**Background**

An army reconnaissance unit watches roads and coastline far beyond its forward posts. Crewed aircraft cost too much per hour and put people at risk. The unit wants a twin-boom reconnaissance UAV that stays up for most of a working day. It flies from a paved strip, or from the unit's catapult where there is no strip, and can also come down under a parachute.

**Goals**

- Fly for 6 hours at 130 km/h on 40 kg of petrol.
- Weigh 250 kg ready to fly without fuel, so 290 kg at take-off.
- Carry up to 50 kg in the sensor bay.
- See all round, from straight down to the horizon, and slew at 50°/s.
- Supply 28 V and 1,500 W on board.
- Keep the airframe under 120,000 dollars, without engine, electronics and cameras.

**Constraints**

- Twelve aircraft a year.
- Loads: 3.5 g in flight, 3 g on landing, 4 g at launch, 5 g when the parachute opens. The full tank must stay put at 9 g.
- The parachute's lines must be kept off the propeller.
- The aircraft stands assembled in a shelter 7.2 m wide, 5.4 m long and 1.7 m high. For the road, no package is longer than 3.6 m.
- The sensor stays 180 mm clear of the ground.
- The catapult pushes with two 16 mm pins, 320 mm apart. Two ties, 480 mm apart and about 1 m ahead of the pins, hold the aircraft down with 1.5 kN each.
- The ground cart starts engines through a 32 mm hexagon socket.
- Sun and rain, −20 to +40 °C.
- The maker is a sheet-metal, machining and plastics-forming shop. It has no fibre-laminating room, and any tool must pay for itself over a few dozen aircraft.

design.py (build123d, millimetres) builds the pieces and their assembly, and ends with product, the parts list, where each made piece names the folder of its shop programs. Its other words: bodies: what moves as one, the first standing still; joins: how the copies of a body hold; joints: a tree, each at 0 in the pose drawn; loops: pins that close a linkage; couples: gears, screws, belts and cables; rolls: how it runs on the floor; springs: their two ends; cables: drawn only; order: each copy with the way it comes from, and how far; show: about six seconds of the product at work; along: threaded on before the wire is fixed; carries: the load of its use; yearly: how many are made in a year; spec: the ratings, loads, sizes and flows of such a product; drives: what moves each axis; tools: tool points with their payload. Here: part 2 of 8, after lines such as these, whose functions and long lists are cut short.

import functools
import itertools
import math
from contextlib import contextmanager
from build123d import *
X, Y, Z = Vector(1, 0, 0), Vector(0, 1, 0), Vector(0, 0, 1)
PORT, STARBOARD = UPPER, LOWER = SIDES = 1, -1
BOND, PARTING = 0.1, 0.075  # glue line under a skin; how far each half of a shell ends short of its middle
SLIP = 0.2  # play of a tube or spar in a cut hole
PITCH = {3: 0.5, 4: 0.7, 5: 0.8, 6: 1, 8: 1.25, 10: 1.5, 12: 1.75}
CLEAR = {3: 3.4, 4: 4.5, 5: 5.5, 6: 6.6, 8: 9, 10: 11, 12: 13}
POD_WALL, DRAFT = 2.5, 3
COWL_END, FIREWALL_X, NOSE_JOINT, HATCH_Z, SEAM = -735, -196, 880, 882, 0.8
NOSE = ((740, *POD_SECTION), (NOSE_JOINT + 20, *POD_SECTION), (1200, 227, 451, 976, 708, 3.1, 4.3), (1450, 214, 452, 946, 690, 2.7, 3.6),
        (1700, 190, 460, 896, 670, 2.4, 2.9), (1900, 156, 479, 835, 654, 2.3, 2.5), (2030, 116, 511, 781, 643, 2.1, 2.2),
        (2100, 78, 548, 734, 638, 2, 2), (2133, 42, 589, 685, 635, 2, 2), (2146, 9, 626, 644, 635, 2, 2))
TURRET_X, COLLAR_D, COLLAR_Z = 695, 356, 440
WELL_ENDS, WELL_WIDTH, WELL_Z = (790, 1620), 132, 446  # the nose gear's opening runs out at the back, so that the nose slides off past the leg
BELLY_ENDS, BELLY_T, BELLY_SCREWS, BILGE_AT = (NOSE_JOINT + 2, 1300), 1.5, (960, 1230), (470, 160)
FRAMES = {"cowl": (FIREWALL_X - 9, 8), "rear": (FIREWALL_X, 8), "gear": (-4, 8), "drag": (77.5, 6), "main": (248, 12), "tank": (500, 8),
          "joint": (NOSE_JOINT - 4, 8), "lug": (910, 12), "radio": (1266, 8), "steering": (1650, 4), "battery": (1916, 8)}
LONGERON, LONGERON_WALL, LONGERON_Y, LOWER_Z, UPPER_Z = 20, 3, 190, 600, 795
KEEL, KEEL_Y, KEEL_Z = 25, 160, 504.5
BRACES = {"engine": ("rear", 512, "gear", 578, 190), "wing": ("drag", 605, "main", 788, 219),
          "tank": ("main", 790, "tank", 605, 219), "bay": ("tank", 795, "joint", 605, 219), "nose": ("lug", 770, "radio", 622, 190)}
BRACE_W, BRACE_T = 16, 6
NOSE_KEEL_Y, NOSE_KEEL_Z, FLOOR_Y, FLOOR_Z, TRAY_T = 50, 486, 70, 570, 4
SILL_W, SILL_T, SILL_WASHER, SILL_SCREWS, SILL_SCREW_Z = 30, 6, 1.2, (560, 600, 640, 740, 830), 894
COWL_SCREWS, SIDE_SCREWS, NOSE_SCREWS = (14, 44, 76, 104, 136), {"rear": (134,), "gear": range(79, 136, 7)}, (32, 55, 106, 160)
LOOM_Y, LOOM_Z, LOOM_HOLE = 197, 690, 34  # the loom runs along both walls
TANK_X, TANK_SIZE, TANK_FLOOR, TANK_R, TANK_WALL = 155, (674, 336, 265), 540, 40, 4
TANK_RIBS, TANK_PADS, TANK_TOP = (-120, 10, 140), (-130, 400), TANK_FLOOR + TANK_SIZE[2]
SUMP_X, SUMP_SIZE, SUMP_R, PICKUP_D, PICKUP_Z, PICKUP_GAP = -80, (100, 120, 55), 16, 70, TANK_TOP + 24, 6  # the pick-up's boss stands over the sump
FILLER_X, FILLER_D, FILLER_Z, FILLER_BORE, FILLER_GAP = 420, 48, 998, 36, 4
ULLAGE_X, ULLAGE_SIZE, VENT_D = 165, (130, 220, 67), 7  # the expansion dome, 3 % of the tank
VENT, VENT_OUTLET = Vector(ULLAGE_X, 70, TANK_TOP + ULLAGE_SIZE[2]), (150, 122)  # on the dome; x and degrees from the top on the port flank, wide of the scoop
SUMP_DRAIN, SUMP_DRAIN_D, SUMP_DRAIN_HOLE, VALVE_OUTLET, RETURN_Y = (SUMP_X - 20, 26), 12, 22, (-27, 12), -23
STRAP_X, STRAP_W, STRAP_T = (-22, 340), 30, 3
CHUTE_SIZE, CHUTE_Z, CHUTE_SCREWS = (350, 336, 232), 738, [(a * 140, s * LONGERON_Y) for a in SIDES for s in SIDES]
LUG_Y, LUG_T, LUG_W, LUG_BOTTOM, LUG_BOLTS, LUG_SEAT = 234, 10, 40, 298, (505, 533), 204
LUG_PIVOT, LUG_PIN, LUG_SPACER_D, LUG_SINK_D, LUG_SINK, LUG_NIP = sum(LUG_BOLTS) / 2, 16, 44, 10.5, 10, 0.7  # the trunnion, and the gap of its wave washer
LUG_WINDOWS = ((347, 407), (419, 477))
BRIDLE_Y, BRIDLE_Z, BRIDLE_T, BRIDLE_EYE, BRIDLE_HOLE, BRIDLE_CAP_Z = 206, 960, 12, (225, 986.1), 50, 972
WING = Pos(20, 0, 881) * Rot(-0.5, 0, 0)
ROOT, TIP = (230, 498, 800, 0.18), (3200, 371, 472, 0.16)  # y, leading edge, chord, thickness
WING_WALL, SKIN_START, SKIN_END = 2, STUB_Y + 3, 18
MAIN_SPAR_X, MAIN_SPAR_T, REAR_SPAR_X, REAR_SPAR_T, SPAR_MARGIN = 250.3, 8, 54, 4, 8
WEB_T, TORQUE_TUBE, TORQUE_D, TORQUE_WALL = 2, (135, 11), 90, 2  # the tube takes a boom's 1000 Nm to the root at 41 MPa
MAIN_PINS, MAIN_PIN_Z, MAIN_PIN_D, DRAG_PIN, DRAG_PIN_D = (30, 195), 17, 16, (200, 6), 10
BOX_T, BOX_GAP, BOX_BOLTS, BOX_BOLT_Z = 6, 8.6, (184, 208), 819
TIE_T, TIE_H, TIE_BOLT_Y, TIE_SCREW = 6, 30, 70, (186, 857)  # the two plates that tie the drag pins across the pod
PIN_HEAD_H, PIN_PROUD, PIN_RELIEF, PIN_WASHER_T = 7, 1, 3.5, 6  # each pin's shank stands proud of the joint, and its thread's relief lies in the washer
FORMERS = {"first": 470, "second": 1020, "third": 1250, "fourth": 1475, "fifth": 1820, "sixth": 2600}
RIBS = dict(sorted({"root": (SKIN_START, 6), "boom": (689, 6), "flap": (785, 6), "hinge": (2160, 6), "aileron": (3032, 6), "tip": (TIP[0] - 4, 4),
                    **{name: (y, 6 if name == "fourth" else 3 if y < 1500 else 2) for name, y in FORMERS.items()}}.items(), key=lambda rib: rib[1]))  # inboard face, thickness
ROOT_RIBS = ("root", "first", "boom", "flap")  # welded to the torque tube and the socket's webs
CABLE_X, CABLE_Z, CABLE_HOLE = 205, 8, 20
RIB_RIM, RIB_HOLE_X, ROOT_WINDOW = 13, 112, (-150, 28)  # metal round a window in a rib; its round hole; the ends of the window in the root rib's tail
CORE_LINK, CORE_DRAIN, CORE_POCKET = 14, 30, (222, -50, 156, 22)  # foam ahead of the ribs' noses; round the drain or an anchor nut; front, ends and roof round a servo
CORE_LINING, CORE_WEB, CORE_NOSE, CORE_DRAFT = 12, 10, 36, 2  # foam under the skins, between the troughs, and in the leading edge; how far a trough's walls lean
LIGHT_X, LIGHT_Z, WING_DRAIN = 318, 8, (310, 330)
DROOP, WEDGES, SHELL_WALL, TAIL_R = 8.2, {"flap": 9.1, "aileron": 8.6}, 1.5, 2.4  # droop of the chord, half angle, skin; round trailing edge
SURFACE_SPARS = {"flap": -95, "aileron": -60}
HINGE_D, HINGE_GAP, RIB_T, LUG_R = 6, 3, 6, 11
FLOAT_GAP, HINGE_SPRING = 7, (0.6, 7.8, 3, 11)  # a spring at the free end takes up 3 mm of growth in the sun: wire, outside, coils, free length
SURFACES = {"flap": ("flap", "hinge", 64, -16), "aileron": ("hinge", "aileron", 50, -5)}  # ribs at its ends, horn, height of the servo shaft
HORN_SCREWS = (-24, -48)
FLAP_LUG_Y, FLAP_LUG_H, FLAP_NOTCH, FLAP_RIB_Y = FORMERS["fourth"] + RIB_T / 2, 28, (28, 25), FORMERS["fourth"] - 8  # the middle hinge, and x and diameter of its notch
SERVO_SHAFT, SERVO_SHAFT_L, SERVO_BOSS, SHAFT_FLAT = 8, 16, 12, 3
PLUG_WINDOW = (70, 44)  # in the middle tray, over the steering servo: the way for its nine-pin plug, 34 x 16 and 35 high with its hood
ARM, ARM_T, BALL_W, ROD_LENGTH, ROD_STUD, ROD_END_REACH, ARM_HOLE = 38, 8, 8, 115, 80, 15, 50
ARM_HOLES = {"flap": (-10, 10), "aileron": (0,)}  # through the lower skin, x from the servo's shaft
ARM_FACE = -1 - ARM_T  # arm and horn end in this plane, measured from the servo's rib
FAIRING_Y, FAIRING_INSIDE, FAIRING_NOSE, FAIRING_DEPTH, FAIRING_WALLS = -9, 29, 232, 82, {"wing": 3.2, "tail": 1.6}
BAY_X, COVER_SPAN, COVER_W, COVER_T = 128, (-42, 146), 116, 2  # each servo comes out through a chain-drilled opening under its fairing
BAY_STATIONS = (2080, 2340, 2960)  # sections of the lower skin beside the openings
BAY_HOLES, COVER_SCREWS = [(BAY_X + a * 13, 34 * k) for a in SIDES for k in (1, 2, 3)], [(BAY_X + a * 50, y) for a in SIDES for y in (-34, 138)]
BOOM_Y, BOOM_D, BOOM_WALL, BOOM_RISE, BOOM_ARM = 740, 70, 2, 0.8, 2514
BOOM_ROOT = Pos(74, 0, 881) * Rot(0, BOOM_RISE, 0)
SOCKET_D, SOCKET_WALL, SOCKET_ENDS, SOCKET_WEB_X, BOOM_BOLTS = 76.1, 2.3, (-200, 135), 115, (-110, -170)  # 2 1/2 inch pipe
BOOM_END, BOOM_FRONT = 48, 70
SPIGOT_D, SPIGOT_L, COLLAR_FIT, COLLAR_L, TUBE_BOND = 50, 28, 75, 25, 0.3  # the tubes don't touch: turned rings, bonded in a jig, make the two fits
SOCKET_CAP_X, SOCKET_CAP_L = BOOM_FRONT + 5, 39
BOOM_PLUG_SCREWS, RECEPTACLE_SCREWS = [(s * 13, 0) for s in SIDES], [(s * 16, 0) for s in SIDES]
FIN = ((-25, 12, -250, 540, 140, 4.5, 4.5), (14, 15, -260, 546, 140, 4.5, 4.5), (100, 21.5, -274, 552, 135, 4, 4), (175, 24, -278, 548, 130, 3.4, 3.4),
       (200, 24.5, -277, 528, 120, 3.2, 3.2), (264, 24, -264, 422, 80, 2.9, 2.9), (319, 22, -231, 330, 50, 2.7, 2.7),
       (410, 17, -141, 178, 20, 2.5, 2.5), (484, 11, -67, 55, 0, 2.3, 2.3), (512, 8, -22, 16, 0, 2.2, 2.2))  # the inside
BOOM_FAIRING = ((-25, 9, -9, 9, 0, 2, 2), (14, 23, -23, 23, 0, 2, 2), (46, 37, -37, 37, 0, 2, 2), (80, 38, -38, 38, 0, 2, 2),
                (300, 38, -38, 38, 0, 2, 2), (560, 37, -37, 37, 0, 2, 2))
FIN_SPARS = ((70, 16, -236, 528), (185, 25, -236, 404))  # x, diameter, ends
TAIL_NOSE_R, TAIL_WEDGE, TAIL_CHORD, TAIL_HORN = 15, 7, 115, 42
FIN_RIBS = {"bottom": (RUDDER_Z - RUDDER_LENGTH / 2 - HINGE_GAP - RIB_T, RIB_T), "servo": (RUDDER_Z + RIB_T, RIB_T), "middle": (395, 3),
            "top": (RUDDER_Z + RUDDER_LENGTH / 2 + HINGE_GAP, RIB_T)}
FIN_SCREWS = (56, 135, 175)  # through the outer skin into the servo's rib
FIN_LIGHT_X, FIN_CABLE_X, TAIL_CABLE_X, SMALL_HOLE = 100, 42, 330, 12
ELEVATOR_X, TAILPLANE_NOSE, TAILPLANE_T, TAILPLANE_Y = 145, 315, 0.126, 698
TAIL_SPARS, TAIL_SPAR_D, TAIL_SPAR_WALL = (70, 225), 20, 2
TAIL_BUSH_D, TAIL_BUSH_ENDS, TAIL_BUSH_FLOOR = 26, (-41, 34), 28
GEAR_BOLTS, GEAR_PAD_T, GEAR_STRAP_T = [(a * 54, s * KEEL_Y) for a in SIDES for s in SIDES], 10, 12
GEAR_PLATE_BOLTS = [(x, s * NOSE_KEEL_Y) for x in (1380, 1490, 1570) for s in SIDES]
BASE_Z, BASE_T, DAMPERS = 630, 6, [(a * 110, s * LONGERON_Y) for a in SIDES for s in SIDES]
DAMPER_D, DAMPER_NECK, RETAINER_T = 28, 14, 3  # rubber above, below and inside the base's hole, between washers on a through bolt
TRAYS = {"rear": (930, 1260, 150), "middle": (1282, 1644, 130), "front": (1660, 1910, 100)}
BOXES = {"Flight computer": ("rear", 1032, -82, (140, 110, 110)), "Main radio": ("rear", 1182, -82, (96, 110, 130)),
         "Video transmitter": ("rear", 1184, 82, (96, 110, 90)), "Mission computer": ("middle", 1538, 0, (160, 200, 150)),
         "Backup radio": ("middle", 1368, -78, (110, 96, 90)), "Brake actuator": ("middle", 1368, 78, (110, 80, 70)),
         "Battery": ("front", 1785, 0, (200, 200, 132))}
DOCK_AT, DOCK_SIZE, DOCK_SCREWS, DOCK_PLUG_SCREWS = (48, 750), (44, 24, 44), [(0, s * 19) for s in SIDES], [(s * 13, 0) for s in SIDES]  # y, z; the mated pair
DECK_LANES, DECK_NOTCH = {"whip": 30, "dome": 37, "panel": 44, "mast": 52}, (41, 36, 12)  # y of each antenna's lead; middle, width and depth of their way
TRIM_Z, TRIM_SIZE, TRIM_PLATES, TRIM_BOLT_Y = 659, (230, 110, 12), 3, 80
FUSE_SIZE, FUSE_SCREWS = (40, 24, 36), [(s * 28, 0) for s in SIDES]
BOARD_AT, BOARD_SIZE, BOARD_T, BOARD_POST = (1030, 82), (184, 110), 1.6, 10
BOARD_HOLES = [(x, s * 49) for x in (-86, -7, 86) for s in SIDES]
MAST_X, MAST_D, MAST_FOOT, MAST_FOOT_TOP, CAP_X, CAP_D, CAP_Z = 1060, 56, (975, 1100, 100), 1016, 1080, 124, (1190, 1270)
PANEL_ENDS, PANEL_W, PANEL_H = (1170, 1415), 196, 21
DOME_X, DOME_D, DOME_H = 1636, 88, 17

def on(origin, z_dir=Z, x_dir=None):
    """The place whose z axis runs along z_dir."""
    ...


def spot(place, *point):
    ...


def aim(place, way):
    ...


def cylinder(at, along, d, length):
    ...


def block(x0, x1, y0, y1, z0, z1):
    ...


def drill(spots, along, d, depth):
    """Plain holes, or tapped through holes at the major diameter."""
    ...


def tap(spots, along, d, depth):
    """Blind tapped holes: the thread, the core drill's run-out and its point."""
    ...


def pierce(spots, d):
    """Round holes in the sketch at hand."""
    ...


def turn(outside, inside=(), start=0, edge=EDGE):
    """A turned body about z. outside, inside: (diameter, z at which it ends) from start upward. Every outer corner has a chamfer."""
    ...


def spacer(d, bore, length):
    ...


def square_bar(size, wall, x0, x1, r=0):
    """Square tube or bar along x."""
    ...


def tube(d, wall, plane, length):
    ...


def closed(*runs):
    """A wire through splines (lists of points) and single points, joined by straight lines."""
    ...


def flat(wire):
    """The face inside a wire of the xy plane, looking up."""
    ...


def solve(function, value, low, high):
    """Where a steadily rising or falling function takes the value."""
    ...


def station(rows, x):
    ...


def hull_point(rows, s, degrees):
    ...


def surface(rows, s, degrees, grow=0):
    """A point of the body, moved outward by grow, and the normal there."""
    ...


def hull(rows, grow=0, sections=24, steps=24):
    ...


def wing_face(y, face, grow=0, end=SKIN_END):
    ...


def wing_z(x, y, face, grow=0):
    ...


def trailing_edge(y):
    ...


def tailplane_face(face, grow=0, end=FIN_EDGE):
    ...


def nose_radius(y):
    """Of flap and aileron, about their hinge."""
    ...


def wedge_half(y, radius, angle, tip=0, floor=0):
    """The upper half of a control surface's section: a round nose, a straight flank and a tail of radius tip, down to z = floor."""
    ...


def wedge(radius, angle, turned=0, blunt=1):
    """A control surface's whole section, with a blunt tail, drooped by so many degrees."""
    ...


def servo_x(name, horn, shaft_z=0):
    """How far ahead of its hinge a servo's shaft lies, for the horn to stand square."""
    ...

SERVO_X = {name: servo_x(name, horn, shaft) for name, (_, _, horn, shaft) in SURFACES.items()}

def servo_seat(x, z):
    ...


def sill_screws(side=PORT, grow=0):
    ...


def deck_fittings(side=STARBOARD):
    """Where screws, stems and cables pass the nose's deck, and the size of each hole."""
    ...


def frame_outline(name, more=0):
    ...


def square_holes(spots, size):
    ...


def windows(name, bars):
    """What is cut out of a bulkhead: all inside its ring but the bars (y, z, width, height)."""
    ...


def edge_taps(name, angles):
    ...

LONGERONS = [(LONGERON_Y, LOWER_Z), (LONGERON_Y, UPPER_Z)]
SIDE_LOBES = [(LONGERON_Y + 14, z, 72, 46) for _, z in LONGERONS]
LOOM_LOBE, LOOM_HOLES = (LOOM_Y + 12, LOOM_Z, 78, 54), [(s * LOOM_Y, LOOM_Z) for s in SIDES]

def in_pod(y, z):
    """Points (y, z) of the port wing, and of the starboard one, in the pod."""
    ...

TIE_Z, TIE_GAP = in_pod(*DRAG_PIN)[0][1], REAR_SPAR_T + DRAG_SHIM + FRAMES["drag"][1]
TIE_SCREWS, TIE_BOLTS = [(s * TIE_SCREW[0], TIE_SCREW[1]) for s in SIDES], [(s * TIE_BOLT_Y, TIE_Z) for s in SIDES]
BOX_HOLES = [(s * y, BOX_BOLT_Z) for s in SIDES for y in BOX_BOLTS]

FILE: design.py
def nose_frame(name, keel=True):
    """The sketch of a ring in the nose, with a beam under the floor."""
    add(frame_outline(name))
    bars = [(0, FLOOR_Z, 500, 40), *[(NOSE_KEEL_Y, 500, 40, 130)] * keel, *[(200, 520, 60, 70), LOOM_LOBE] * (name == "lug"),
            *[(0, TRIM_Z, 500, 30), (DOCK_AT[0] + 27, DOCK_AT[1] + 20, 110, 96)] * (name == "battery")]
    trussed = name in ("lug", "radio")
    add(windows(name, bars + [(y, z, width, height + 32) for y, z, width, height in SIDE_LOBES] * trussed), mode=Mode.SUBTRACT)
    square_holes([(FLOOR_Y, FLOOR_Z), *[(NOSE_KEEL_Y, NOSE_KEEL_Z)] * keel, *LONGERONS * trussed], LONGERON)
    if name != "lug":
        add(Pos(DECK_NOTCH[0], 900) * Face.make_rect(DECK_NOTCH[1], 400) - frame_outline(name, DECK_NOTCH[2]), mode=Mode.SUBTRACT)


def make_lug_frame():
    with BuildPart() as part:
        with BuildSketch(Plane.YZ):
            nose_frame("lug")
            pierce(LOOM_HOLES, LOOM_HOLE)
            with Locations(*[(s * (LUG_SEAT + 20), LUG_PIVOT - 8) for s in SIDES]):
                Rectangle(40, 64, mode=Mode.SUBTRACT)
        extrude(amount=FRAMES["lug"][1])
        edge_taps("lug", NOSE_SCREWS)
        for s in SIDES:
            tap([(FRAMES["lug"][1] / 2, s * LUG_SEAT, z) for z in LUG_BOLTS], -s * Y, 6, 18)
    return part.part


def make_radio_frame():
    with BuildPart() as part:
        with BuildSketch(Plane.YZ):
            nose_frame("radio")
        extrude(amount=FRAMES["radio"][1])
        edge_taps("radio", NOSE_SCREWS)
    return part.part


def make_steering_frame():
    with BuildPart() as part:
        with BuildSketch(Plane.YZ):
            nose_frame("steering")
        extrude(amount=FRAMES["steering"][1])
    return part.part


def make_battery_frame():
    with BuildPart() as part:
        with BuildSketch(Plane.YZ):
            nose_frame("battery", keel=False)
            pierce([(y, FLOOR_Z) for y, _ in FUSE_SCREWS] + [(DOCK_AT[0], DOCK_AT[1] + z) for _, z in DOCK_SCREWS], 4)
            pierce([DOCK_AT], 27)
            pierce([(s * TRIM_BOLT_Y, TRIM_Z) for s in SIDES], CLEAR[6])
        extrude(amount=FRAMES["battery"][1])
    return part.part


def frame_front(name):
    return sum(FRAMES[name])


def make_keel():
    with BuildPart() as part:
        square_bar(KEEL, 0, FIREWALL_X, frame_front("tank"))
        drill([(x, 0, KEEL / 2) for x, y in GEAR_BOLTS if y > 0], -Z, 10, KEEL)
    return part.part


def make_longeron():
    """All four come from one jig: the lower pair carries the turret, the upper pair the tank's straps and the parachute."""
    with BuildPart() as part:
        square_bar(LONGERON, LONGERON_WALL, FIREWALL_X, frame_front("radio"))
        drill([(TURRET_X + x, 0, LONGERON / 2) for x, y in DAMPERS if y > 0], -Z, CLEAR[6], LONGERON)
        drill([(x, 0, LONGERON / 2) for x in STRAP_X], -Z, 4, LONGERON)
        drill([(TURRET_X + x, 0, LONGERON / 2) for x, y in CHUTE_SCREWS if y > 0], -Z, 6, LONGERON)
    return part.part


def make_tank_beam():
    """Two run from longeron to longeron ahead of the tank. The full tank at 9 g, 3.8 kN, bends the lower with 75 MPa; welded, it yields at 110."""
    with BuildPart() as part:
        square_bar(LONGERON, LONGERON_WALL, LONGERON / 2 - LONGERON_Y, LONGERON_Y - LONGERON / 2)
    return part.part


def make_tank_post():
    """Stands between the beams, where the tank's corner is stiff. The hole vents it for welding."""
    length = UPPER_Z - LOWER_Z - LONGERON
    with BuildPart() as part:
        square_bar(LONGERON, LONGERON_WALL, 0, length)
        drill([(length / 2, LONGERON / 2, 0)], -Y, 3.5, LONGERON)
    return part.part


def brace(name):
    aft, z0, fore, z1, _ = BRACES[name]
    x0, x1 = frame_front(aft), FRAMES[fore][0]
    half = round(BRACE_W / 2 * math.hypot(x1 - x0, z1 - z0) / (x1 - x0), 1)
    with BuildPart() as part:
        with BuildSketch(Plane.XZ):
            Polygon((x0, z0 - half), (x1, z1 - half), (x1, z1 + half), (x0, z0 + half), align=None)
        extrude(amount=BRACE_T / 2, both=True)
    return part.part


def make_nose_keel():
    with BuildPart() as part:
        square_bar(LONGERON, 0, FRAMES["lug"][0], frame_front("steering"))
        drill([(x, 0, LONGERON / 2) for x, y in GEAR_PLATE_BOLTS if y > 0], -Z, 6, LONGERON)
        drill([(x, 0, LONGERON / 2) for x in BELLY_SCREWS], -Z, 4, LONGERON)
    return part.part


BELLY_HOLES, BELLY_POST_H = [(x, s * NOSE_KEEL_Y) for x in BELLY_SCREWS for s in SIDES], NOSE_KEEL_Z - LONGERON / 2 - WELL_Z - 1 - BELLY_T


def make_belly_cover():
    """Closes the well behind the nose gear."""
    with BuildPart() as part:
        with BuildSketch():
            with Locations((sum(BELLY_ENDS) / 2, 0)):
                RectangleRounded(BELLY_ENDS[1] - BELLY_ENDS[0], WELL_WIDTH - 10, 4)
            pierce(BELLY_HOLES, CLEAR[4])
        extrude(amount=BELLY_T)
    return part.part


def make_belly_post():
    return spacer(10, CLEAR[5], BELLY_POST_H)


def tray_screws(name):
    x0, x1, _ = TRAYS[name]
    return [(x, s * FLOOR_Y) for x in (x0 + 8, x1 - 8) for s in SIDES]


def make_floor_beam():
    with BuildPart() as part:
        square_bar(LONGERON, 3, FRAMES["lug"][0], frame_front("battery"))
        drill([(x, 0, LONGERON / 2) for name in TRAYS for x, y in tray_screws(name) if y > 0], -Z, 4, LONGERON)
    return part.part


def sill_place(side):
    """Flat against the skin, under the hatch's seam."""
    place = sill_screws(side, -POD_WALL - SILL_WASHER - BOND)[0]
    return on((0, place.position.Y, place.position.Z), aim(place, Z), X)


def make_sill():
    with BuildPart() as part:
        with BuildSketch():
            with Locations((frame_front("tank"), 0)):
                Rectangle(FRAMES["joint"][0] - frame_front("tank"), SILL_W, align=(Align.MIN, Align.CENTER))
            pierce([(x, 0) for x in SILL_SCREWS], 4)
        extrude(amount=-SILL_T)
    return part.part


def box_screws(name):
    _, x, y, size = BOXES[name]
    return [(x + a * (size[0] / 2 + 6), y + s * (size[1] / 2 - 12)) for a in SIDES for s in SIDES]


def tray(name):
    x0, x1, half = TRAYS[name]
    with BuildPart() as part:
        with BuildSketch():
            with Locations(((x0 + x1) / 2, 0)):
                RectangleRounded(x1 - x0, 2 * half, 12)
            pierce(tray_screws(name), CLEAR[4])
            for box, (where, x, y, size) in BOXES.items():
                if where == name:
                    pierce(box_screws(box), 4)
                    with Locations((x, y)):
                        RectangleRounded(size[0] - 30, size[1] - 40, 10, mode=Mode.SUBTRACT)
            if name == "middle":
                with Locations((STEER_PLUG.X, 0)):
                    RectangleRounded(*PLUG_WINDOW, 10, mode=Mode.SUBTRACT)
            if name == "rear":
                pierce([(BOARD_AT[0] + x, BOARD_AT[1] + y) for x, y in BOARD_HOLES], 3)
        extrude(amount=TRAY_T)
    return part.part


def make_power_board():
    """Fuses the 28 V bus to each load; its relay drops the drives and the ignition when the stop button opens."""
    with BuildPart() as part:
        with BuildSketch():
            Rectangle(*BOARD_SIZE)
            pierce(BOARD_HOLES, 3.2)
        extrude(amount=BOARD_T)
    return part.part


def make_trim_plate():
    """After weighing, so many are fitted that the aircraft balances at a third of the mean chord."""
    with BuildPart() as part:
        with BuildSketch():
            RectangleRounded(*TRIM_SIZE[:2], 10)
            pierce([(s * TRIM_BOLT_Y, 0) for s in SIDES], CLEAR[6])
        extrude(amount=TRIM_SIZE[2])
    return part.part


DOCK = on((frame_front("battery"), *DOCK_AT), X, Y)


def make_dock_bracket():
    """Bonded in the nose's shell. Its plug draws out of the frame's socket as the shell slides off, and takes the shell's leads with it."""
    x, (y, z), half = frame_front("battery") + DOCK_SIZE[2], DOCK_AT, DOCK_SIZE[0] / 2 + 4
    inside = hull(NOSE, -POD_WALL - BOND, 36)
    with BuildPart() as part:
        add(inside & block(x, x + 28, y - half, y + half, z - DOCK_SIZE[1] / 2, 900))
        add(Pos(0, 0, -5) * inside & block(x + 6, x + 40, 1, 100, 700, 900), mode=Mode.SUBTRACT)
        drill([(x, y + dy, z) for dy, _ in DOCK_PLUG_SCREWS], X, CLEAR[4], 6)
    return part.part


# ======================================================================== Tank, parachute bay and outside fittings

def tank_body(grow):
    length, width, height = TANK_SIZE
    upright = (Align.CENTER, Align.CENTER, Align.MIN)
    with BuildPart() as sump:
        with Locations((SUMP_X - TANK_X, 0, -SUMP_SIZE[2] - grow)):
            Box(SUMP_SIZE[0] + 2 * grow, SUMP_SIZE[1] + 2 * grow, 2 * SUMP_SIZE[2], align=upright)
        fillet(sump.edges(), SUMP_R + grow)
    with BuildPart() as dome:
        with Locations((ULLAGE_X - TANK_X, 0, height + grow)):
            Box(ULLAGE_SIZE[0] + 2 * grow, ULLAGE_SIZE[1] + 2 * grow, 2 * ULLAGE_SIZE[2])
        fillet(dome.edges(), SUMP_R + grow)
    with BuildPart() as part:
        with Locations((0, 0, height / 2)):
            Box(length + 2 * grow, width + 2 * grow, height + 2 * grow)
        fillet(part.edges(), TANK_R + grow)
        drill([(x, -width, z) for z, ribs in ((-8, TANK_RIBS), (height + 8, TANK_RIBS[::2])) for x in ribs], Y, 2 * (14 - grow), 2 * width)
        for bulge in (sump, dome):
            add(bulge.part)
            fillet(part.edges(Select.NEW), 6 - grow)
        for x, d, top in ((SUMP_X, PICKUP_D, PICKUP_Z), (FILLER_X, FILLER_D, FILLER_Z)):
            with Locations((x - TANK_X, 0, height - 10)):
                Cylinder(d / 2 + grow, top - TANK_TOP + 10 + grow, align=upright)
            fillet(part.edges(Select.NEW), 6 - grow)
            fillet(part.edges().filter_by(GeomType.CIRCLE).sort_by_distance((x - TANK_X, 0, top - TANK_FLOOR))[0], 5 + grow)
    return part.part


def make_tank():
    """55 litres, for six hours at 6 kg an hour. Fuel runs aft in a climb, to a sump of half a litre; the neck rises through the hatch.

    The dome's vent opens only at twice the head of a full neck, so its 1.6 litres of air can't be filled, and take the fuel's growth over 30 K.
    """
    with BuildPart() as part:
        add(tank_body(0))
        add(tank_body(-TANK_WALL), mode=Mode.SUBTRACT)
        drill([(x - TANK_X, 0, z - TANK_FLOOR) for x, z in ((SUMP_X, PICKUP_Z), (FILLER_X, FILLER_Z))], -Z, FILLER_BORE, 10)
        drill([VENT - (TANK_X, 0, TANK_FLOOR)], -Z, VENT_D, 10)
        drill([(SUMP_DRAIN[0] - TANK_X, SUMP_DRAIN[1], -SUMP_SIZE[2])], Z, SUMP_DRAIN_D, 10)
    return part.part


def make_tank_strap():
    with BuildPart() as part:
        with BuildSketch():
            RectangleRounded(STRAP_W, 2 * LONGERON_Y + LONGERON, 5)
            pierce([(0, s * LONGERON_Y) for s in SIDES], CLEAR[4])
        extrude(amount=STRAP_T)
    return part.part


def make_catapult_lug():
    """Ties the aircraft down in the launcher's cradle with 1.5 kN, and swivels into line with the pull. The launcher pushes on the gear pads."""
    top = LUG_BOLTS[1] + 14
    with BuildPart() as part:
        with BuildSketch(Plane.XZ):
            with Locations((0, (top + LUG_BOTTOM) / 2)):
                RectangleRounded(LUG_W, top - LUG_BOTTOM, 8)
            for z0, z1 in LUG_WINDOWS:
                with Locations((0, (z0 + z1) / 2)):
                    SlotOverall(z1 - z0, 18, rotation=90, mode=Mode.SUBTRACT)
            pierce([(0, LUG_BOTTOM + 22)], 16)
            pierce([(0, LUG_PIVOT)], LUG_PIN + SLIP)
        extrude(amount=LUG_T / 2, both=True)
    return part.part


LUG_FACE, LUG_END = LUG_Y - LUG_SEAT, LUG_Y - LUG_SEAT + LUG_T + LUG_NIP


def make_lug_spacer():
    """The lug's trunnion; its two screws lie sunk behind the lug."""
    with BuildPart() as part:
        turn([(LUG_SPACER_D, LUG_FACE), (LUG_PIN, LUG_END)], [(6, LUG_END)])
        drill([(z - LUG_PIVOT, 0, 0) for z in LUG_BOLTS], Z, CLEAR[6], LUG_FACE)
        drill([(z - LUG_PIVOT, 0, LUG_FACE) for z in LUG_BOLTS], -Z, LUG_SINK_D, LUG_SINK)
    return part.part


def make_retaining_washer():
    """Keeps a lug on its trunnion, and the turret on its bolts if their rubber fails."""
    return ring(DAMPER_D + 2, CLEAR[6], RETAINER_T)


BRIDLE_EAR = 2 * (FRAMES["main"][0] - BRIDLE_EYE[0])


def make_bridle_brace():
    """Its closed ear stands out of the hatch. A 5 g opening puts 60 MPa in the ear and 30 in the strut, which runs to the upper longeron."""
    x0, x1, (x, z), foot = frame_front("drag"), FRAMES["main"][0], BRIDLE_EYE, UPPER_Z - LONGERON / 2
    knee, ear = BRIDLE_Z - 42, x1 - BRIDLE_EAR
    with BuildPart() as part:
        with BuildSketch(Plane.XZ):
            with Locations(BRIDLE_EYE):
                Circle(16)
            with Locations((x, BRIDLE_CAP_Z)):
                Rectangle(BRIDLE_EAR - 6, 8)
            make_hull()
            Polygon((x0, foot), (x0 + 32, foot), (ear + 3, knee), (x1, knee), (x1, BRIDLE_CAP_Z), (ear, BRIDLE_CAP_Z), (ear, BRIDLE_Z - 2), (x0, foot + 37), align=None)
            fillet([v for v in vertices() if knee - 1 < v.Y < BRIDLE_Z and v.X < x], 6)
            pierce([BRIDLE_EYE], 10.2)
        extrude(amount=BRIDLE_T / 2, both=True)
    return part.part


def make_bridle_cap():
    """Lies on the ear's shoulders, under the shackle, and keeps rain out of the hatch's hole."""
    with BuildPart() as part:
        with BuildSketch():
            Circle(BRIDLE_HOLE / 2 + 7)
            Rectangle(BRIDLE_EAR - 6 + 2 * SLIP, BRIDLE_T + 2 * SLIP, mode=Mode.SUBTRACT)
        extrude(amount=3)
    return part.part


def deck(x0, x1, half):
    """What lies under a fitting on the nose's deck, with room for the seam's bead of glue."""
    body = hull(NOSE, BOND, 36) & block(x0, x1, 0, half, 800, 1100)
    bead = Pos(0, 0, 0.7) * (body & block(x0, x1, 0, 1.5, 850, 1100))
    return [body, body.mirror(Plane.XZ), bead, bead.mirror(Plane.XZ)]


def make_mast_foot():
    x0, x1, width = MAST_FOOT
    with BuildPart() as part:
        with BuildSketch(Plane.XY.offset(MAST_FOOT_TOP)):
            with Locations(((x0 + x1) / 2, 0)):
                RectangleRounded(x1 - x0, width, 10)
        extrude(amount=-60)
        add(deck(x0 - 5, x1 + 5, width), mode=Mode.SUBTRACT)
        drill([(MAST_X, 0, MAST_FOOT_TOP)], -Z, MAST_D + 0.3, 20)
        drill([(MAST_X, 0, MAST_FOOT_TOP)], -Z, MAST_D - 10, 60)
        for name in ("mast screw 1", "mast screw 2"):
            place = deck_fittings()[name][0]
            add([place * cylinder((0, 0, -5), Z, CLEAR[5], 50), place * cylinder((0, 0, 12), Z, 10, 30)], mode=Mode.SUBTRACT)
    return part.part


def make_mast():
    with BuildPart() as part:
        tube(MAST_D, 2, Plane.XY, CAP_Z[0] + 18 - (MAST_FOOT_TOP - 20))
    return part.part


def make_cap_base():
    with BuildPart() as part:
        turn([(CAP_D, 4), (CAP_D - 5.4, 16)], edge=0.8)
        with Locations((MAST_X - CAP_X, 0, 0)):
            Cylinder(MAST_D / 2 + 4, 22, align=(Align.CENTER, Align.CENTER, Align.MIN))
        drill([(MAST_X - CAP_X, 0, 0)], Z, MAST_D + 0.3, 18)
        drill([(MAST_X - CAP_X, 0, 0)], Z, 40, 22)
    return part.part


def make_antenna_cap():
    height = CAP_Z[1] - CAP_Z[0] - 4
    with BuildPart() as part:
        Cylinder(CAP_D / 2, height, align=(Align.CENTER, Align.CENTER, Align.MIN))
        fillet(part.edges().group_by(Axis.Z)[-1], 7)
        offset(amount=-2.5, openings=part.faces().sort_by(Axis.Z)[0])
    return part.part


def on_deck(x0, x1, lift=0):
    """The place on the chord of the deck's top line between x0 and x1."""
    a, b = (Vector(hull_point(NOSE, station(NOSE, x), 0)) for x in (x0, x1))
    return Plane(origin=(a + b) / 2, x_dir=b - a, z_dir=(b - a).cross(Y)).offset(lift)


def make_panel_radome():
    length = PANEL_ENDS[1] - PANEL_ENDS[0]
    with BuildPart() as part:
        with BuildSketch(on_deck(*PANEL_ENDS, PANEL_H)):
            RectangleRounded(length, PANEL_W, 6)
        extrude(amount=-70)
        with BuildSketch(on_deck(*PANEL_ENDS, PANEL_H - 3)):
            RectangleRounded(length - 10, PANEL_W - 10, 3)
        extrude(amount=-70, mode=Mode.SUBTRACT)
        add(deck(PANEL_ENDS[0] - 30, PANEL_ENDS[1] + 30, PANEL_W), mode=Mode.SUBTRACT)
    return part.part


def make_satellite_dome():
    place = on_deck(DOME_X - 20, DOME_X + 20).location
    with BuildPart() as part:
        with BuildSketch(Plane(place * Plane.XZ.location)):
            with BuildLine():
                Polyline((0, DOME_H), (0, DOME_H - 3), (22, DOME_H - 3), (22, DOME_H - 8), (DOME_D / 2 - 8, 2), (DOME_D / 2 - 8, -15), (DOME_D / 2, -15), (DOME_D / 2, 3))
                Spline((DOME_D / 2, 3), (28, DOME_H - 3), (0, DOME_H), tangents=((-0.4, 1), (-1, 0)))
            make_face()
        revolve(axis=Axis(place.position, aim(place, Z)))
        add(deck(DOME_X - 60, DOME_X + 60, 60), mode=Mode.SUBTRACT)
    return part.part


# ======================================================================== Wing

def wing_skin(side, face):
    with BuildPart() as part:
        sections = [closed(*([(x, side * y, z) for x, z in points] for points in (wing_face(y, face), wing_face(y, face, -WING_WALL)[::-1])))
                    for y in (SKIN_START, *BAY_STATIONS * (face == LOWER), TIP[0])]
        loft([Face(s) for s in sections], ruled=True)
        split(bisect_by=Plane((0, 0, face * PARTING), z_dir=face * Z))
        if face == LOWER:
            for name, (_, outer, _, _) in SURFACES.items():
                drill([(SERVO_X[name] + x, side * (RIBS[outer][0] + ARM_FACE + ARM_T / 2 - abs(x) / 2), -10) for x in ARM_HOLES[name]], -Z, ARM_HOLE, 50)
                add([tool if side == PORT else tool.mirror(Plane.XZ) for tool in bay_tools(name, Pos(0, RIBS[outer][0], 0))], mode=Mode.SUBTRACT)
            drill([(WING_DRAIN[0], side * WING_DRAIN[1], -10)], -Z, 12.5, 70)
    return part.part

def spar_edges(x, t, y):
    """Bottom and top of a spar at y; the ribs bridge it."""
    y = max(y, RIBS["root"][0])
    return [round(face * (min(face * wing_z(x + a * t / 2, y, face) for a in SIDES) - SPAR_MARGIN), 1) for face in (LOWER, UPPER)]


def spar_outline(x, t, start, end):
    stations = [start, *(y for y, _ in RIBS.values() if y < end), end]
    edges = [spar_edges(x, t, y) for y in stations]
    return [(y, e[0]) for y, e in zip(stations, edges)] + [(y, e[1]) for y, e in zip(stations, edges)][::-1]


def spar_windows(x, t, fraction, first):
    """Round lightening holes between the ribs."""
    stations = [y for y, _ in RIBS.values() if y >= first]
    for y0, y1 in zip(stations, stations[1:]):
        count = round((y1 - y0) / (110 if y0 < RIBS["hinge"][0] else 72))
        for y in (y0 + (y1 - y0) * (k + 0.5) / count for k in range(count)):
            bottom, top = spar_edges(x, t, y)
            pierce([(round(y), round((bottom + top) / 2))], round((top - bottom) * (fraction + 0.15 * (y0 >= RIBS["hinge"][0]))))


def make_main_spar():
    """300 MPa at the root at 3.5 g; ribs and core stand close enough to keep it from tipping at 1.5 times that. Carbon as 7075 plate."""
    with BuildPart() as part:
        with BuildSketch(Plane.YZ):
            Polygon(*spar_outline(MAIN_SPAR_X, MAIN_SPAR_T, 4, RIBS["tip"][0]), align=None)
            pierce([(y, MAIN_PIN_Z) for y in MAIN_PINS], MAIN_PIN_D)
            spar_windows(MAIN_SPAR_X, MAIN_SPAR_T, 0.55, FORMERS["third"])
        extrude(amount=MAIN_SPAR_T / 2, both=True)
    return part.part


def socket_centre(x):
    """Where the boom's axis passes the wing's station x."""
    point = spot(WING.inverse() * Pos(0, BOOM_Y, 0) * BOOM_ROOT, x - REAR_SPAR_X, 0, 0)
    return round(point.Y, 2), round(point.Z, 2)


def make_drag_spar():
    """Both spars are bonded while they stand pinned in a copy of the pod's jig."""
    with BuildPart() as part:
        with BuildSketch(Plane.YZ):
            Polygon(*spar_outline(REAR_SPAR_X, REAR_SPAR_T, DRAG_PIN[0] - 22, sum(RIBS["boom"]) - SLIP), align=None)
            pierce([DRAG_PIN], DRAG_PIN_D)
        extrude(amount=REAR_SPAR_T / 2, both=True)
    return part.part


def rear_web(name):
    """Bonded to both skins ahead of a flap or aileron, it closes the wing's box against twist."""
    inner, outer, _, _ = SURFACES[name]
    ends = sum(RIBS[inner]) + BOND, RIBS[outer][0] - BOND
    corners = [(y, round(wing_z(REAR_SPAR_X - WEB_T / 2, y, face, -WING_WALL - BOND), 2)) for face in (LOWER, UPPER) for y in ends[::-face]]
    with BuildPart() as part:
        with BuildSketch(Plane.YZ):
            Polygon(*corners, align=None)
            if name == "flap":
                with Locations((FLAP_LUG_Y, 0)):
                    Rectangle(RIB_T + 2 * SLIP, FLAP_LUG_H + 2 * SLIP, mode=Mode.SUBTRACT)
        extrude(amount=WEB_T / 2, both=True)
    return part.part


def make_torque_tube():
    with BuildPart() as part:
        tube(TORQUE_D, TORQUE_WALL, Plane.XY, RIBS["boom"][0] - sum(RIBS["root"]))
    return part.part


def socket_web(x):
    y0, y1 = sum(RIBS["boom"]), RIBS["flap"][0]
    bottom, top = spar_edges(x, RIB_T, y1)
    with BuildPart() as part:
        with BuildSketch(Plane.YZ):
            with Locations(((y0 + y1) / 2, (bottom + top) / 2)):
                Rectangle(y1 - y0, top - bottom + 8)
            pierce([socket_centre(x)], SOCKET_D + SLIP)
        extrude(amount=RIB_T / 2, both=True)
    return part.part


PANELS = {"root": (SKIN_START, sum(RIBS["boom"])), "tip": (RIBS["aileron"][0], TIP[0])}


def panel_plane(name, face):
    """The outer face of a fixed trailing panel: x along the trailing edge, z outward."""
    y0, y1 = PANELS[name]
    a, b = (trailing_edge(y) + Z * face * (WING_WALL + BOND) for y in (y0, y1))
    normal = (b - a).cross(Vector(SKIN_END, y0, wing_z(SKIN_END, y0, face)) - a)
    return Plane(origin=a, x_dir=b - a, z_dir=normal * math.copysign(1, normal.Z * face))


def panel_point(name, face, x, y, depth=0):
    plane = panel_plane(name, face).offset(-depth)
    n, o = plane.z_dir, plane.origin
    return Vector(x, y, o.Z - (n.X * (x - o.X) + n.Y * (y - o.Y)) / n.Z)


def trailing_panel(name, face):
    plane = panel_plane(name, face)
    y0, y1 = PANELS[name]
    corners = [(trailing_edge(y0).X, y0), (trailing_edge(y1).X, y1), (SKIN_END - 1, y1), (SKIN_END - 1, y0)]
    with BuildPart() as part:
        with BuildSketch():
            add(flat(closed(*((p.X, p.Y) for p in (plane.to_local_coords(panel_point(name, face, *c)) for c in corners)))))
        extrude(amount=WING_WALL / 2, both=True)
    return part.part


CORE_RIBS = list(RIBS)[1:-2]


def rib_nose(name):
    """A rib that stands in the core ends short of the leading edge."""
    return round(wing_face(sum(RIBS[name]), UPPER)[0][0] - WING_WALL - CORE_LINK)


def rib_window(lower, upper):
    with BuildSketch() as window:
        Polygon(*lower, *upper[::-1], align=None)
        fillet(window.vertices(), 6)
    return window.sketch


def wing_rib(name):
    """Slides over the main spar from the tip. Ribs beside flap and aileron carry the hinge rod and the servos."""
    y, t = RIBS[name]
    inset, panel = WING_WALL + BOND, {"root": "root", "boom": "root", "aileron": "tip", "tip": "tip"}.get(name)
    end = SKIN_END if panel or name in ("flap", "hinge") else SKIN_END + 4 if name == "first" else REAR_SPAR_X + WEB_T / 2 + BOND
    upper, lower = (wing_face(y + t, face, -inset, end) for face in (UPPER, LOWER))
    if panel:
        edge = [[panel_point(panel, face, x, y + t, inset) for x in (SKIN_END - 0.5, trailing_edge(y + t).X + 12)] for face in (LOWER, UPPER)]
        tail = [(p.X, p.Z) for p in (*edge[0], *edge[1][::-1])]
    elif name == "flap":
        tail = [(trailing_edge(y).X, trailing_edge(y).Z + a) for a in (-1.5, 1.5)]
    else:
        tail = []
    with BuildPart() as part:
        with BuildSketch(Plane.XZ):
            add(flat(closed(upper[::-1] + lower[1:], *tail)))
            if name in CORE_RIBS:
                with Locations((rib_nose(name), 0)):
                    Rectangle(50, 200, align=(Align.MIN, Align.CENTER), mode=Mode.SUBTRACT)
            if name in ("hinge", "fourth"):
                root = 2 * LUG_R if name == "hinge" else FLAP_LUG_H / 2
                Circle(LUG_R)
                Polygon((0, -LUG_R), (end + 1, -root), (end + 1, root), (0, LUG_R), align=None)
            if name != "tip":
                for x, thick in ((MAIN_SPAR_X, MAIN_SPAR_T), (REAR_SPAR_X, REAR_SPAR_T))[:1 + (name in ROOT_RIBS[:3])]:
                    bottom, top = spar_edges(x, thick, y)
                    with Locations((x, (bottom + top) / 2)):
                        Rectangle(thick + 0.3, top - bottom + SLIP, mode=Mode.SUBTRACT)
                pierce([(CABLE_X, CABLE_Z)], 16.3 if name == "root" else CABLE_HOLE)
                if name in ROOT_RIBS[:3]:
                    pierce([TORQUE_TUBE], TORQUE_D + SLIP if name == "first" else 52)
                if name not in (*ROOT_RIBS[:3], "hinge", "aileron"):
                    bottom, top = spar_edges(RIB_HOLE_X, 40, y)
                    pierce([(RIB_HOLE_X, round((bottom + top) / 2))], min(round(0.75 * (top - bottom)), 64))
                rear, front = round(MAIN_SPAR_X) + 2 * RIB_RIM, rib_nose(name) - 2 * RIB_RIM
                add(rib_window(*([(x, round(wing_z(x, y, face) - face * (inset + RIB_RIM))) for x in stations]
                                 for face, stations in ((LOWER, (rear, front)), (UPPER, (rear, (rear + front) / 2, front))))), mode=Mode.SUBTRACT)
                if name == "root":
                    add(rib_window(*([(x, round(panel_point(panel, face, x, y, inset + RIB_RIM).Z)) for x in ROOT_WINDOW] for face in (LOWER, UPPER))), mode=Mode.SUBTRACT)
            else:
                pierce([(LIGHT_X, LIGHT_Z)], 12.5)
            if name in ("flap", "fourth", "hinge", "aileron", "tip"):
                pierce([(0, 0)], HINGE_D + (0.5 if name == "tip" else 0.1))
            for kind, (_, outer, _, shaft) in SURFACES.items():
                if outer == name:
                    servo_seat(SERVO_X[kind], shaft)
        extrude(amount=t / 2, both=True)
        if name == "hinge":
            drill([(0, 0, 0)], -Z, 4, LUG_R + 2)
    return part.part


@functools.cache
def wing_core(face):
    """Half the core of rigid foam, poured on its skin while that lies open in its tool.

    A waxed lid forms the troughs and pockets, all open toward the chord, and lifts straight off; the slots for ribs and spars are sawn after.
    The lower half runs on into a wedge, which backs the root panels.
    With the halves bonded to each other a skin buckles at 0.9 % of strain, against 0.45 % at 3.5 g and 0.2 % in the sun.
    """
    inset, start, boom, end = WING_WALL + BOND, sum(RIBS["root"]) + BOND, RIBS["boom"][0] - BOND, RIBS["aileron"][0] - BOND
    web = REAR_SPAR_X + WEB_T / 2 + BOND

    def section(y):
        return closed([(x, y, z) for x, z in wing_face(y, face, -inset)], (SKIN_END, y, 0))

    def tail(y):
        lower, upper = ([panel_point("root", side, x, y, inset) for x in (SKIN_END, trailing_edge(y).X + 12)] for side in (LOWER, UPPER))
        return closed(*lower, *upper[::-1])

    def trough(k, y):
        """One of four, counted from the rear web; two lie on either side of the spar."""
        spar, edge = MAIN_SPAR_T / 2 + CORE_WEB, wing_face(y, UPPER)[0][0] - CORE_NOSE
        a, b = (web + CORE_WEB, MAIN_SPAR_X - spar) if k < 2 else (MAIN_SPAR_X + spar, edge)
        x0, x1 = ((a + b + CORE_WEB) / 2, b) if k % 2 else (a, (a + b - CORE_WEB) / 2)
        floor = [(x, y, wing_z(x, y, face) - face * (inset + CORE_LINING)) for x in (x0 + CORE_DRAFT, (x0 + x1) / 2, x1 - CORE_DRAFT)]
        return closed((x0, y, -face), floor, (x1, y, -face))
    with BuildPart() as part:
        loft([Face(section(y)) for y in (start, end)], ruled=True)
        split(bisect_by=Plane((0, 0, face * BOND / 2), z_dir=face * Z))
        add([Solid.make_loft([trough(k, y) for y in (start - 1, end + 1)], ruled=True) for k in range(4)], mode=Mode.SUBTRACT)
        add([block(0, web, boom, TIP[0], -99, 99), block(0, MAIN_SPAR_X, boom, sum(RIBS["flap"]) + BOND, -99, 99)], mode=Mode.SUBTRACT)
        add([block(0, rib_nose(name) + BOND, RIBS[name][0] - BOND, sum(RIBS[name]) + BOND, -99, 99) for name in CORE_RIBS], mode=Mode.SUBTRACT)
        for x, t, last in ((MAIN_SPAR_X, MAIN_SPAR_T, TIP[0]), (REAR_SPAR_X, REAR_SPAR_T, boom + 2)):
            with BuildSketch(Plane.YZ.offset(x)):
                Polygon(*[(y, z + math.copysign(SLIP, z)) for y, z in spar_outline(x, t, 0, last)], align=None)
            extrude(amount=t / 2 + BOND, both=True, mode=Mode.SUBTRACT)
        drill([(TORQUE_TUBE[0], 0, TORQUE_TUBE[1])], Y, TORQUE_D + SLIP, boom + 1)
        front, inboard, outboard, roof = CORE_POCKET
        add([block(0, front, RIBS[outer][0] + inboard, RIBS[outer][0] + outboard, -99, roof) for _, outer, _, _ in SURFACES.values()], mode=Mode.SUBTRACT)
        if face == LOWER:
            drill([(*WING_DRAIN, 0)], -Z, CORE_DRAIN, 99)
            loft([Face(tail(y)) for y in (start, boom)], ruled=True)
    return part.part


def mirrored(shape):
    with BuildPart() as part:
        add(shape)
        mirror(about=Plane.XZ, mode=Mode.REPLACE)
    return part.part


def make_port_upper_wing_core():
    return wing_core(UPPER)


def make_port_lower_wing_core():
    return wing_core(LOWER)


def make_starboard_upper_wing_core():
    return mirrored(wing_core(UPPER))


def make_starboard_lower_wing_core():
    return mirrored(wing_core(LOWER))


def surface_ends(name):
    """Where the skins of a flap or aileron begin and end."""
    inner, outer, _, _ = SURFACES[name]
    return sum(RIBS[inner]) + FLOAT_GAP, RIBS[outer][0] + ARM_FACE


def half_shell(sections, angle, tip=0):
    """One skin of a control surface, through its end sections (y, nose radius)."""
    with BuildPart() as part:
        loft([Face(wedge_half(y, r, angle, tip)) for y, r in sections], ruled=True)
        loft([Face(wedge_half(y, r - SHELL_WALL, angle, tip and tip - SHELL_WALL)) for y, r in sections], ruled=True, mode=Mode.SUBTRACT)
        split(bisect_by=Plane.XY.offset(PARTING))
    return part.part


def surface_sections(name):
    y0, y1 = surface_ends(name)
    return (BOND, nose_radius(y0)), (y1 - y0 - BOND, nose_radius(y1))


def surface_skin(name, hand):
    """The upper skin on one side is the lower skin on the other."""
    with BuildPart() as part:
        add(half_shell(surface_sections(name), WEDGES[name], TAIL_R))
        if name == "flap":
            drill([(FLAP_NOTCH[0], FLAP_LUG_Y - surface_ends(name)[0], -1)], Z, FLAP_NOTCH[1], 50)
        if hand == STARBOARD:
            mirror(about=Plane.XZ, mode=Mode.REPLACE)
    return part.part


def surface_spar(name):
    """Halves the width of skin that the air presses on."""
    (y0, y1), a = surface_ends(name), math.radians(WEDGES[name])

    def half(y):
        return round((nose_radius(y0 + y) - SHELL_WALL - BOND / 2 + (SURFACE_SPARS[name] - WEB_T / 2) * math.sin(a)) / math.cos(a), 2)
    ends = RIB_T + BOND, y1 - y0 - RIB_T - BOND
    with BuildPart() as part:
        with BuildSketch(Plane.YZ):
            Polygon(*[(y, face * half(y)) for face in (LOWER, UPPER) for y in ends[::-face]], align=None)
        extrude(amount=WEB_T / 2, both=True)
    return part.part


def surface_rib(name, outer):
    y = surface_ends(name)[outer] + RIB_T * (not outer)
    with BuildPart() as part:
        with BuildSketch(Plane.XZ):
            add(wedge(nose_radius(y) - SHELL_WALL - BOND, WEDGES[name], DROOP))
            pierce([(0, 0)], HINGE_D + (1 if outer else 2))
            if outer:
                pierce(horn_screws(), 4)
        extrude(amount=RIB_T / 2, both=True)
    return part.part


def make_flap_middle_rib():
    """From the flap's nose to its spar, beside the middle hinge."""
    with BuildPart() as part:
        with BuildSketch(Plane.XZ):
            add(wedge(nose_radius(FLAP_RIB_Y + RIB_T / 2) - SHELL_WALL - BOND, WEDGES["flap"]))
            with Locations((SURFACE_SPARS["flap"] + WEB_T / 2 + BOND, 0)):
                Rectangle(300, 100, align=(Align.MAX, Align.CENTER), mode=Mode.SUBTRACT)
            pierce([(0, 0)], HINGE_D + 2)
            pierce([(SURFACE_SPARS["flap"] / 2, 0)], 36)
        extrude(amount=RIB_T / 2, both=True)
    return part.part


def horn_screws():
    return [(x * math.cos(math.radians(DROOP)), x * math.sin(math.radians(DROOP))) for x in HORN_SCREWS]


def surface_horn(name):
    radius, horn = nose_radius(surface_ends(name)[1]), SURFACES[name][2]
    with BuildPart() as part:
        with BuildSketch(Plane.XZ):
            add(wedge(radius, WEDGES[name], DROOP, TAIL_R))
            Polygon((-5, -8), (-58, -12), (-6, -horn - 5), (6, -horn), (-5, 16 - horn), align=None)
            with Locations((0, -horn)):
                Circle(8)
            pierce([(0, 0)], HINGE_D + 2)
            pierce([(0, -horn)], 4)
            pierce(horn_screws(), CLEAR[4])
        extrude(amount=RIB_T / 2, both=True)
    return part.part


def make_hinge_bush():
    with BuildPart() as part:
        turn([(12, 0), (HINGE_D + 2.03, RIB_T)], [(HINGE_D + 0.05, RIB_T)], start=0.05 - HINGE_GAP, edge=0.3)
    return part.part


def make_hinge_spring():
    wire, outside, _, _ = HINGE_SPRING
    with BuildPart() as part:
        tube(outside, wire, Plane.XY, FLOAT_GAP)
    return part.part


def hinge_rod(length):
    with BuildPart() as part:
        tube(HINGE_D, 0, Plane.XY, length)
    return part.part


WING_ROD = sum(RIBS["aileron"]) + 20 - RIBS["flap"][0]


ARM_SQUARE = 2 * SHAFT_FLAT + 0.05


def servo_arm_blank(length):
    with BuildPart() as part:
        with BuildSketch():
            Circle(10)
            with Locations((0, -length)):
                Circle(7)
            make_hull()
            pierce([(0, 0)], ARM_SQUARE - 0.25)
            pierce([(0, -length)], 4)
        extrude(amount=ARM_T / 2, both=True)
        drill([(0, 0, 0)], X, 4, 12)
    return part.part


def servo_arm(length):
    """The broached square carries the torque; a set screw takes out the play."""
    with BuildPart() as part:
        add(servo_arm_blank(length))
        Box(ARM_SQUARE, ARM_SQUARE, ARM_T, mode=Mode.SUBTRACT)
    return part.part


def bay_skin(name, x, y):
    """z of the skin over a servo, in the frame of its rib."""
    if name in SURFACES:
        return wing_z(x, RIBS[SURFACES[name][1]][0] + y, LOWER)
    return -fin_half(x, FIN_RIBS["servo"][0] + y, SHELL_WALL) if name == "rudder" else tailplane_face(LOWER, 0, x)[-1][1]


def on_bay(name, x, y, lift=0):
    """The place on that skin, z pointing out."""
    def point(x, y):
        return Vector(x, y, bay_skin(name, x, y))
    normal = (point(x, y + 3) - point(x, y - 3)).cross(point(x + 3, y) - point(x - 3, y)).normalized()
    return on(point(x, y) + normal * lift, normal)


def bay_tools(name, frame):
    return ([frame * cylinder((x, y, -6), -Z, ARM_HOLE, 50) for x, y in BAY_HOLES]
            + [frame * on_bay(name, *at) * cylinder((0, 0, -4), Z, CLEAR[3], 8) for at in COVER_SCREWS])


def fairing(name, mirrored=False):
    """A blister over arm and pushrod, open behind, on the plate that covers the servo's opening."""
    wall = FAIRING_WALLS["wing" if name in SURFACES else "tail"]
    half, middle = FAIRING_INSIDE / 2 + wall, Plane.XZ.offset(-FAIRING_Y)
    seat = [(x, min(bay_skin(name, x, FAIRING_Y + a * half) for a in SIDES) - 2 * BOND) for x in (FAIRING_NOSE - k * (FAIRING_NOSE - 20) / 12 for k in range(13))]
    if name in SURFACES:
        edge = [(SERVO_X[name], SURFACES[name][3] - ARM - 14), (0, -FAIRING_DEPTH), (-25, 16 - FAIRING_DEPTH)]
    else:
        edge = [(TAIL_SERVO_X + 24, -ARM - 8), (TAIL_SERVO_X - 10, -ARM - 13), (0, -TAIL_HORN - 13), (-12, -TAIL_HORN - 4)]
    nose = Vector(FAIRING_NOSE, seat[0][1] - 2)
    hollow = [(x, z + wall * 1.1) for x, z in (tuple((3 * nose + edge[0]) / 4)[:2], *edge[:-1])]
    across = [BAY_X + COVER_W * (k / 6 - 0.5) for k in range(7)]

    def section(y):
        under, over = ([on_bay(name, x, y, lift).position for x in across] for lift in (BOND, BOND + COVER_T))
        return closed([(p.X, y, p.Z) for p in under], [(p.X, y, p.Z) for p in over[::-1]])
    with BuildPart() as part:
        add(Solid.make_loft([section(COVER_SPAN[0] + k * (COVER_SPAN[1] - COVER_SPAN[0]) / 3) for k in range(4)]))
        with BuildSketch():
            with Locations((BAY_X, sum(COVER_SPAN) / 2)):
                RectangleRounded(COVER_W - 2, COVER_SPAN[1] - COVER_SPAN[0] - 1, 7)
        extrude(amount=-FAIRING_DEPTH, mode=Mode.INTERSECT)
        add([on_bay(name, *at) * cylinder((0, 0, -4), Z, CLEAR[3], 8) for at in COVER_SCREWS], mode=Mode.SUBTRACT)
        with BuildSketch(middle):
            add(flat(closed(seat[::-1], nose, *edge)))
        extrude(amount=half, both=True)
        with BuildSketch(middle):
            add(flat(closed((hollow[0][0], 0), *hollow, (-60, hollow[-1][1]), (-60, 0))))
        extrude(amount=FAIRING_INSIDE / 2, both=True, mode=Mode.SUBTRACT)
        if mirrored:
            mirror(about=Plane.XZ, mode=Mode.REPLACE)
    return part.part


def make_centre_plate():
    """Two of them take the spars' tongues between them."""
    with BuildPart() as part:
        with BuildSketch(Plane.YZ):
            with Locations((0, 876)):
                RectangleRounded(438, 136, 12)
            with Locations((0, 815)):
                RectangleRounded(330, 50, 18, mode=Mode.SUBTRACT)
            with Locations(*[(s * 219, 944) for s in SIDES]):
                Rectangle(36, 36, rotation=45, mode=Mode.SUBTRACT)
            pierce([at for y in MAIN_PINS for at in in_pod(y, MAIN_PIN_Z)], MAIN_PIN_D)
            pierce(BOX_HOLES, CLEAR[8])
        extrude(amount=BOX_T)
    return part.part


def make_box_spacer():
    return spacer(16, CLEAR[8], BOX_GAP)


def make_drag_tie():
    """Two of them close the drag frame over the tank, one on each side of frame and spar, and are reamed in the frame's jig.

    A launch presses the pins together with 7.6 kN, and the parachute pulls them apart: 45 MPa beside a pin, and the bolted pair buckles at over 20 kN.
    """
    with BuildPart() as part:
        with BuildSketch(Plane.YZ):
            with Locations((0, TIE_Z)):
                SlotCenterToCenter(2 * DRAG_PIN[0], TIE_H)
            with Locations(*[(y, z + TIE_H / 2 - 5) for y, z in TIE_SCREWS]):
                SlotCenterToCenter(TIE_H - 10, 20, rotation=90)
            pierce(in_pod(*DRAG_PIN), DRAG_PIN_D)
            pierce(TIE_SCREWS, CLEAR[4])
            pierce(TIE_BOLTS, CLEAR[6])
        extrude(amount=TIE_T)
    return part.part


def make_tie_spacer():
    return spacer(16, CLEAR[6], TIE_GAP)


PINS = {"inner": (MAIN_PIN_D, 2 * BOX_T + BOX_GAP, 12), "outer": (MAIN_PIN_D, 2 * BOX_T + BOX_GAP + FRAMES["main"][1], 12),
        "drag": (DRAG_PIN_D, 2 * TIE_T + TIE_GAP, 8)}  # diameter, grip, thread


def pin_ends(name):
    """Where a pin's shank ends, where its thread begins, and its tip."""
    _, grip, thread = PINS[name]
    return -grip - PIN_PROUD, -grip - PIN_PROUD - PIN_RELIEF, -grip - PIN_WASHER_T - 1.5 * thread


def wing_pin(name, blank=False):
    """A fitted bolt with a hexagon head, whose face lies at z = 0. The inner pin bears on the whole of both centre plates, with 210 MPa at 3.5 g."""
    (d, _, thread), (shank, relief, tip) = PINS[name], pin_ends(name)
    across = NUT[d][0]
    with BuildPart() as part:
        turn([(thread, relief), (thread - 1.4 * PITCH[thread], shank), (d - 0.03, 0), (round(1.13 * across), PIN_HEAD_H)], start=tip)
        if not blank:
            hexagon(across, tip, PIN_HEAD_H, Mode.INTERSECT)
    return part.part


def pin_washer(name):
    """Its recess takes the end of the pin's shank."""
    d, _, thread = PINS[name]
    return stepped([(d + 10, PIN_WASHER_T)], [(d + 0.5, 2 * PIN_PROUD), (thread + 0.5, PIN_WASHER_T)], edge=0.3)


# ======================================================================== Booms and tail

def make_boom_socket():
    with BuildPart() as part:
        tube(SOCKET_D, SOCKET_WALL, Plane.YZ.offset(SOCKET_ENDS[0]), SOCKET_ENDS[1] - SOCKET_ENDS[0])
        drill([(x, 0, -50) for x in BOOM_BOLTS], Z, 8.2, 100)
    return part.part


def make_boom():
    """Both booms are alike, with cable holes on either side; their bolts are pins, only nipped up."""
    with BuildPart() as part:
        tube(BOOM_D, BOOM_WALL, Plane.YZ.offset(BOOM_END), BOOM_ARM + BOOM_FRONT - BOOM_END)
        drill([(BOOM_ARM + x, 0, -50) for x in BOOM_BOLTS], Z, 8.2, 100)
        for x, d, _, _ in FIN_SPARS:
            drill([(x, 0, -50)], Z, d + 0.25, 100)
        drill([(ELEVATOR_X + x, -50, 0) for x in TAIL_SPARS], Y, TAIL_BUSH_D + 0.25, 100)
        drill([(TAIL_CABLE_X, -50, 0)], Y, SMALL_HOLE, 100)
    return part.part


def make_socket_cap():
    """Takes the boom's spigot, and carries the receptacle for its plug."""
    with BuildPart() as part:
        turn([(SOCKET_D - 2 * SOCKET_WALL - TUBE_BOND, SOCKET_CAP_L)], [(SPIGOT_D, SOCKET_CAP_L - 6), (23, SOCKET_CAP_L)], edge=1)
        drill([(*at, SOCKET_CAP_L) for at in RECEPTACLE_SCREWS], -Z, 3, 6)
    return part.part


def make_socket_bush():
    """z runs aft from the socket's end."""
    return stepped([(SOCKET_D + 7.9, COLLAR_L)], [(SOCKET_D + TUBE_BOND, 0), (COLLAR_FIT, COLLAR_L)], -20, 1)


def make_boom_nose():
    """Its spigot enters first, and leads the plug into the receptacle."""
    with BuildPart() as part:
        turn([(BOOM_D - 2 * BOOM_WALL - TUBE_BOND, 0), (BOOM_D - 0.5, 3), (SPIGOT_D - 0.08, SPIGOT_L)], [(56, -6), (38, SPIGOT_L - 8), (17, SPIGOT_L)], -30, 1)
        drill([(*at, SPIGOT_L) for at in BOOM_PLUG_SCREWS], -Z, 3, 8)
    return part.part


def make_boom_collar():
    return stepped([(COLLAR_FIT - 0.08, COLLAR_L + 5)], [(BOOM_D + TUBE_BOND, COLLAR_L + 5)])


def make_tail_bush():
    """Bonded through the boom; z points outboard."""
    with BuildPart() as part:
        turn([(TAIL_BUSH_D, TAIL_BUSH_ENDS[1])], [(TAIL_SPAR_D + 0.1, TAIL_BUSH_FLOOR), (0, TAIL_BUSH_ENDS[1])], start=TAIL_BUSH_ENDS[0])
        drill([(0, 0, 0)], Z, CLEAR[6], TAIL_BUSH_ENDS[1])
    return part.part


@functools.cache
def fin_body(grow):
    """Grown from the inside, as the sheet lies on its tool."""
    return hull(FIN, SHELL_WALL + grow, 40, 48).fuse(hull(BOOM_FAIRING, SHELL_WALL + grow, 20))


TAIL_SERVO_X = servo_x("tail", TAIL_HORN)


def fin_screws(side, grow=SHELL_WALL):
    z, places = FIN_RIBS["servo"][0] + RIB_T / 2, []
    for s in (station(FIN, x) for x in FIN_SCREWS):
        point, normal = surface(FIN, s, solve(lambda a: hull_point(FIN, s, a)[2], z, 0, 180), grow)
        places.append(on((point.X, side * point.Y, z), (normal.X, side * normal.Y, 0)))
    return places
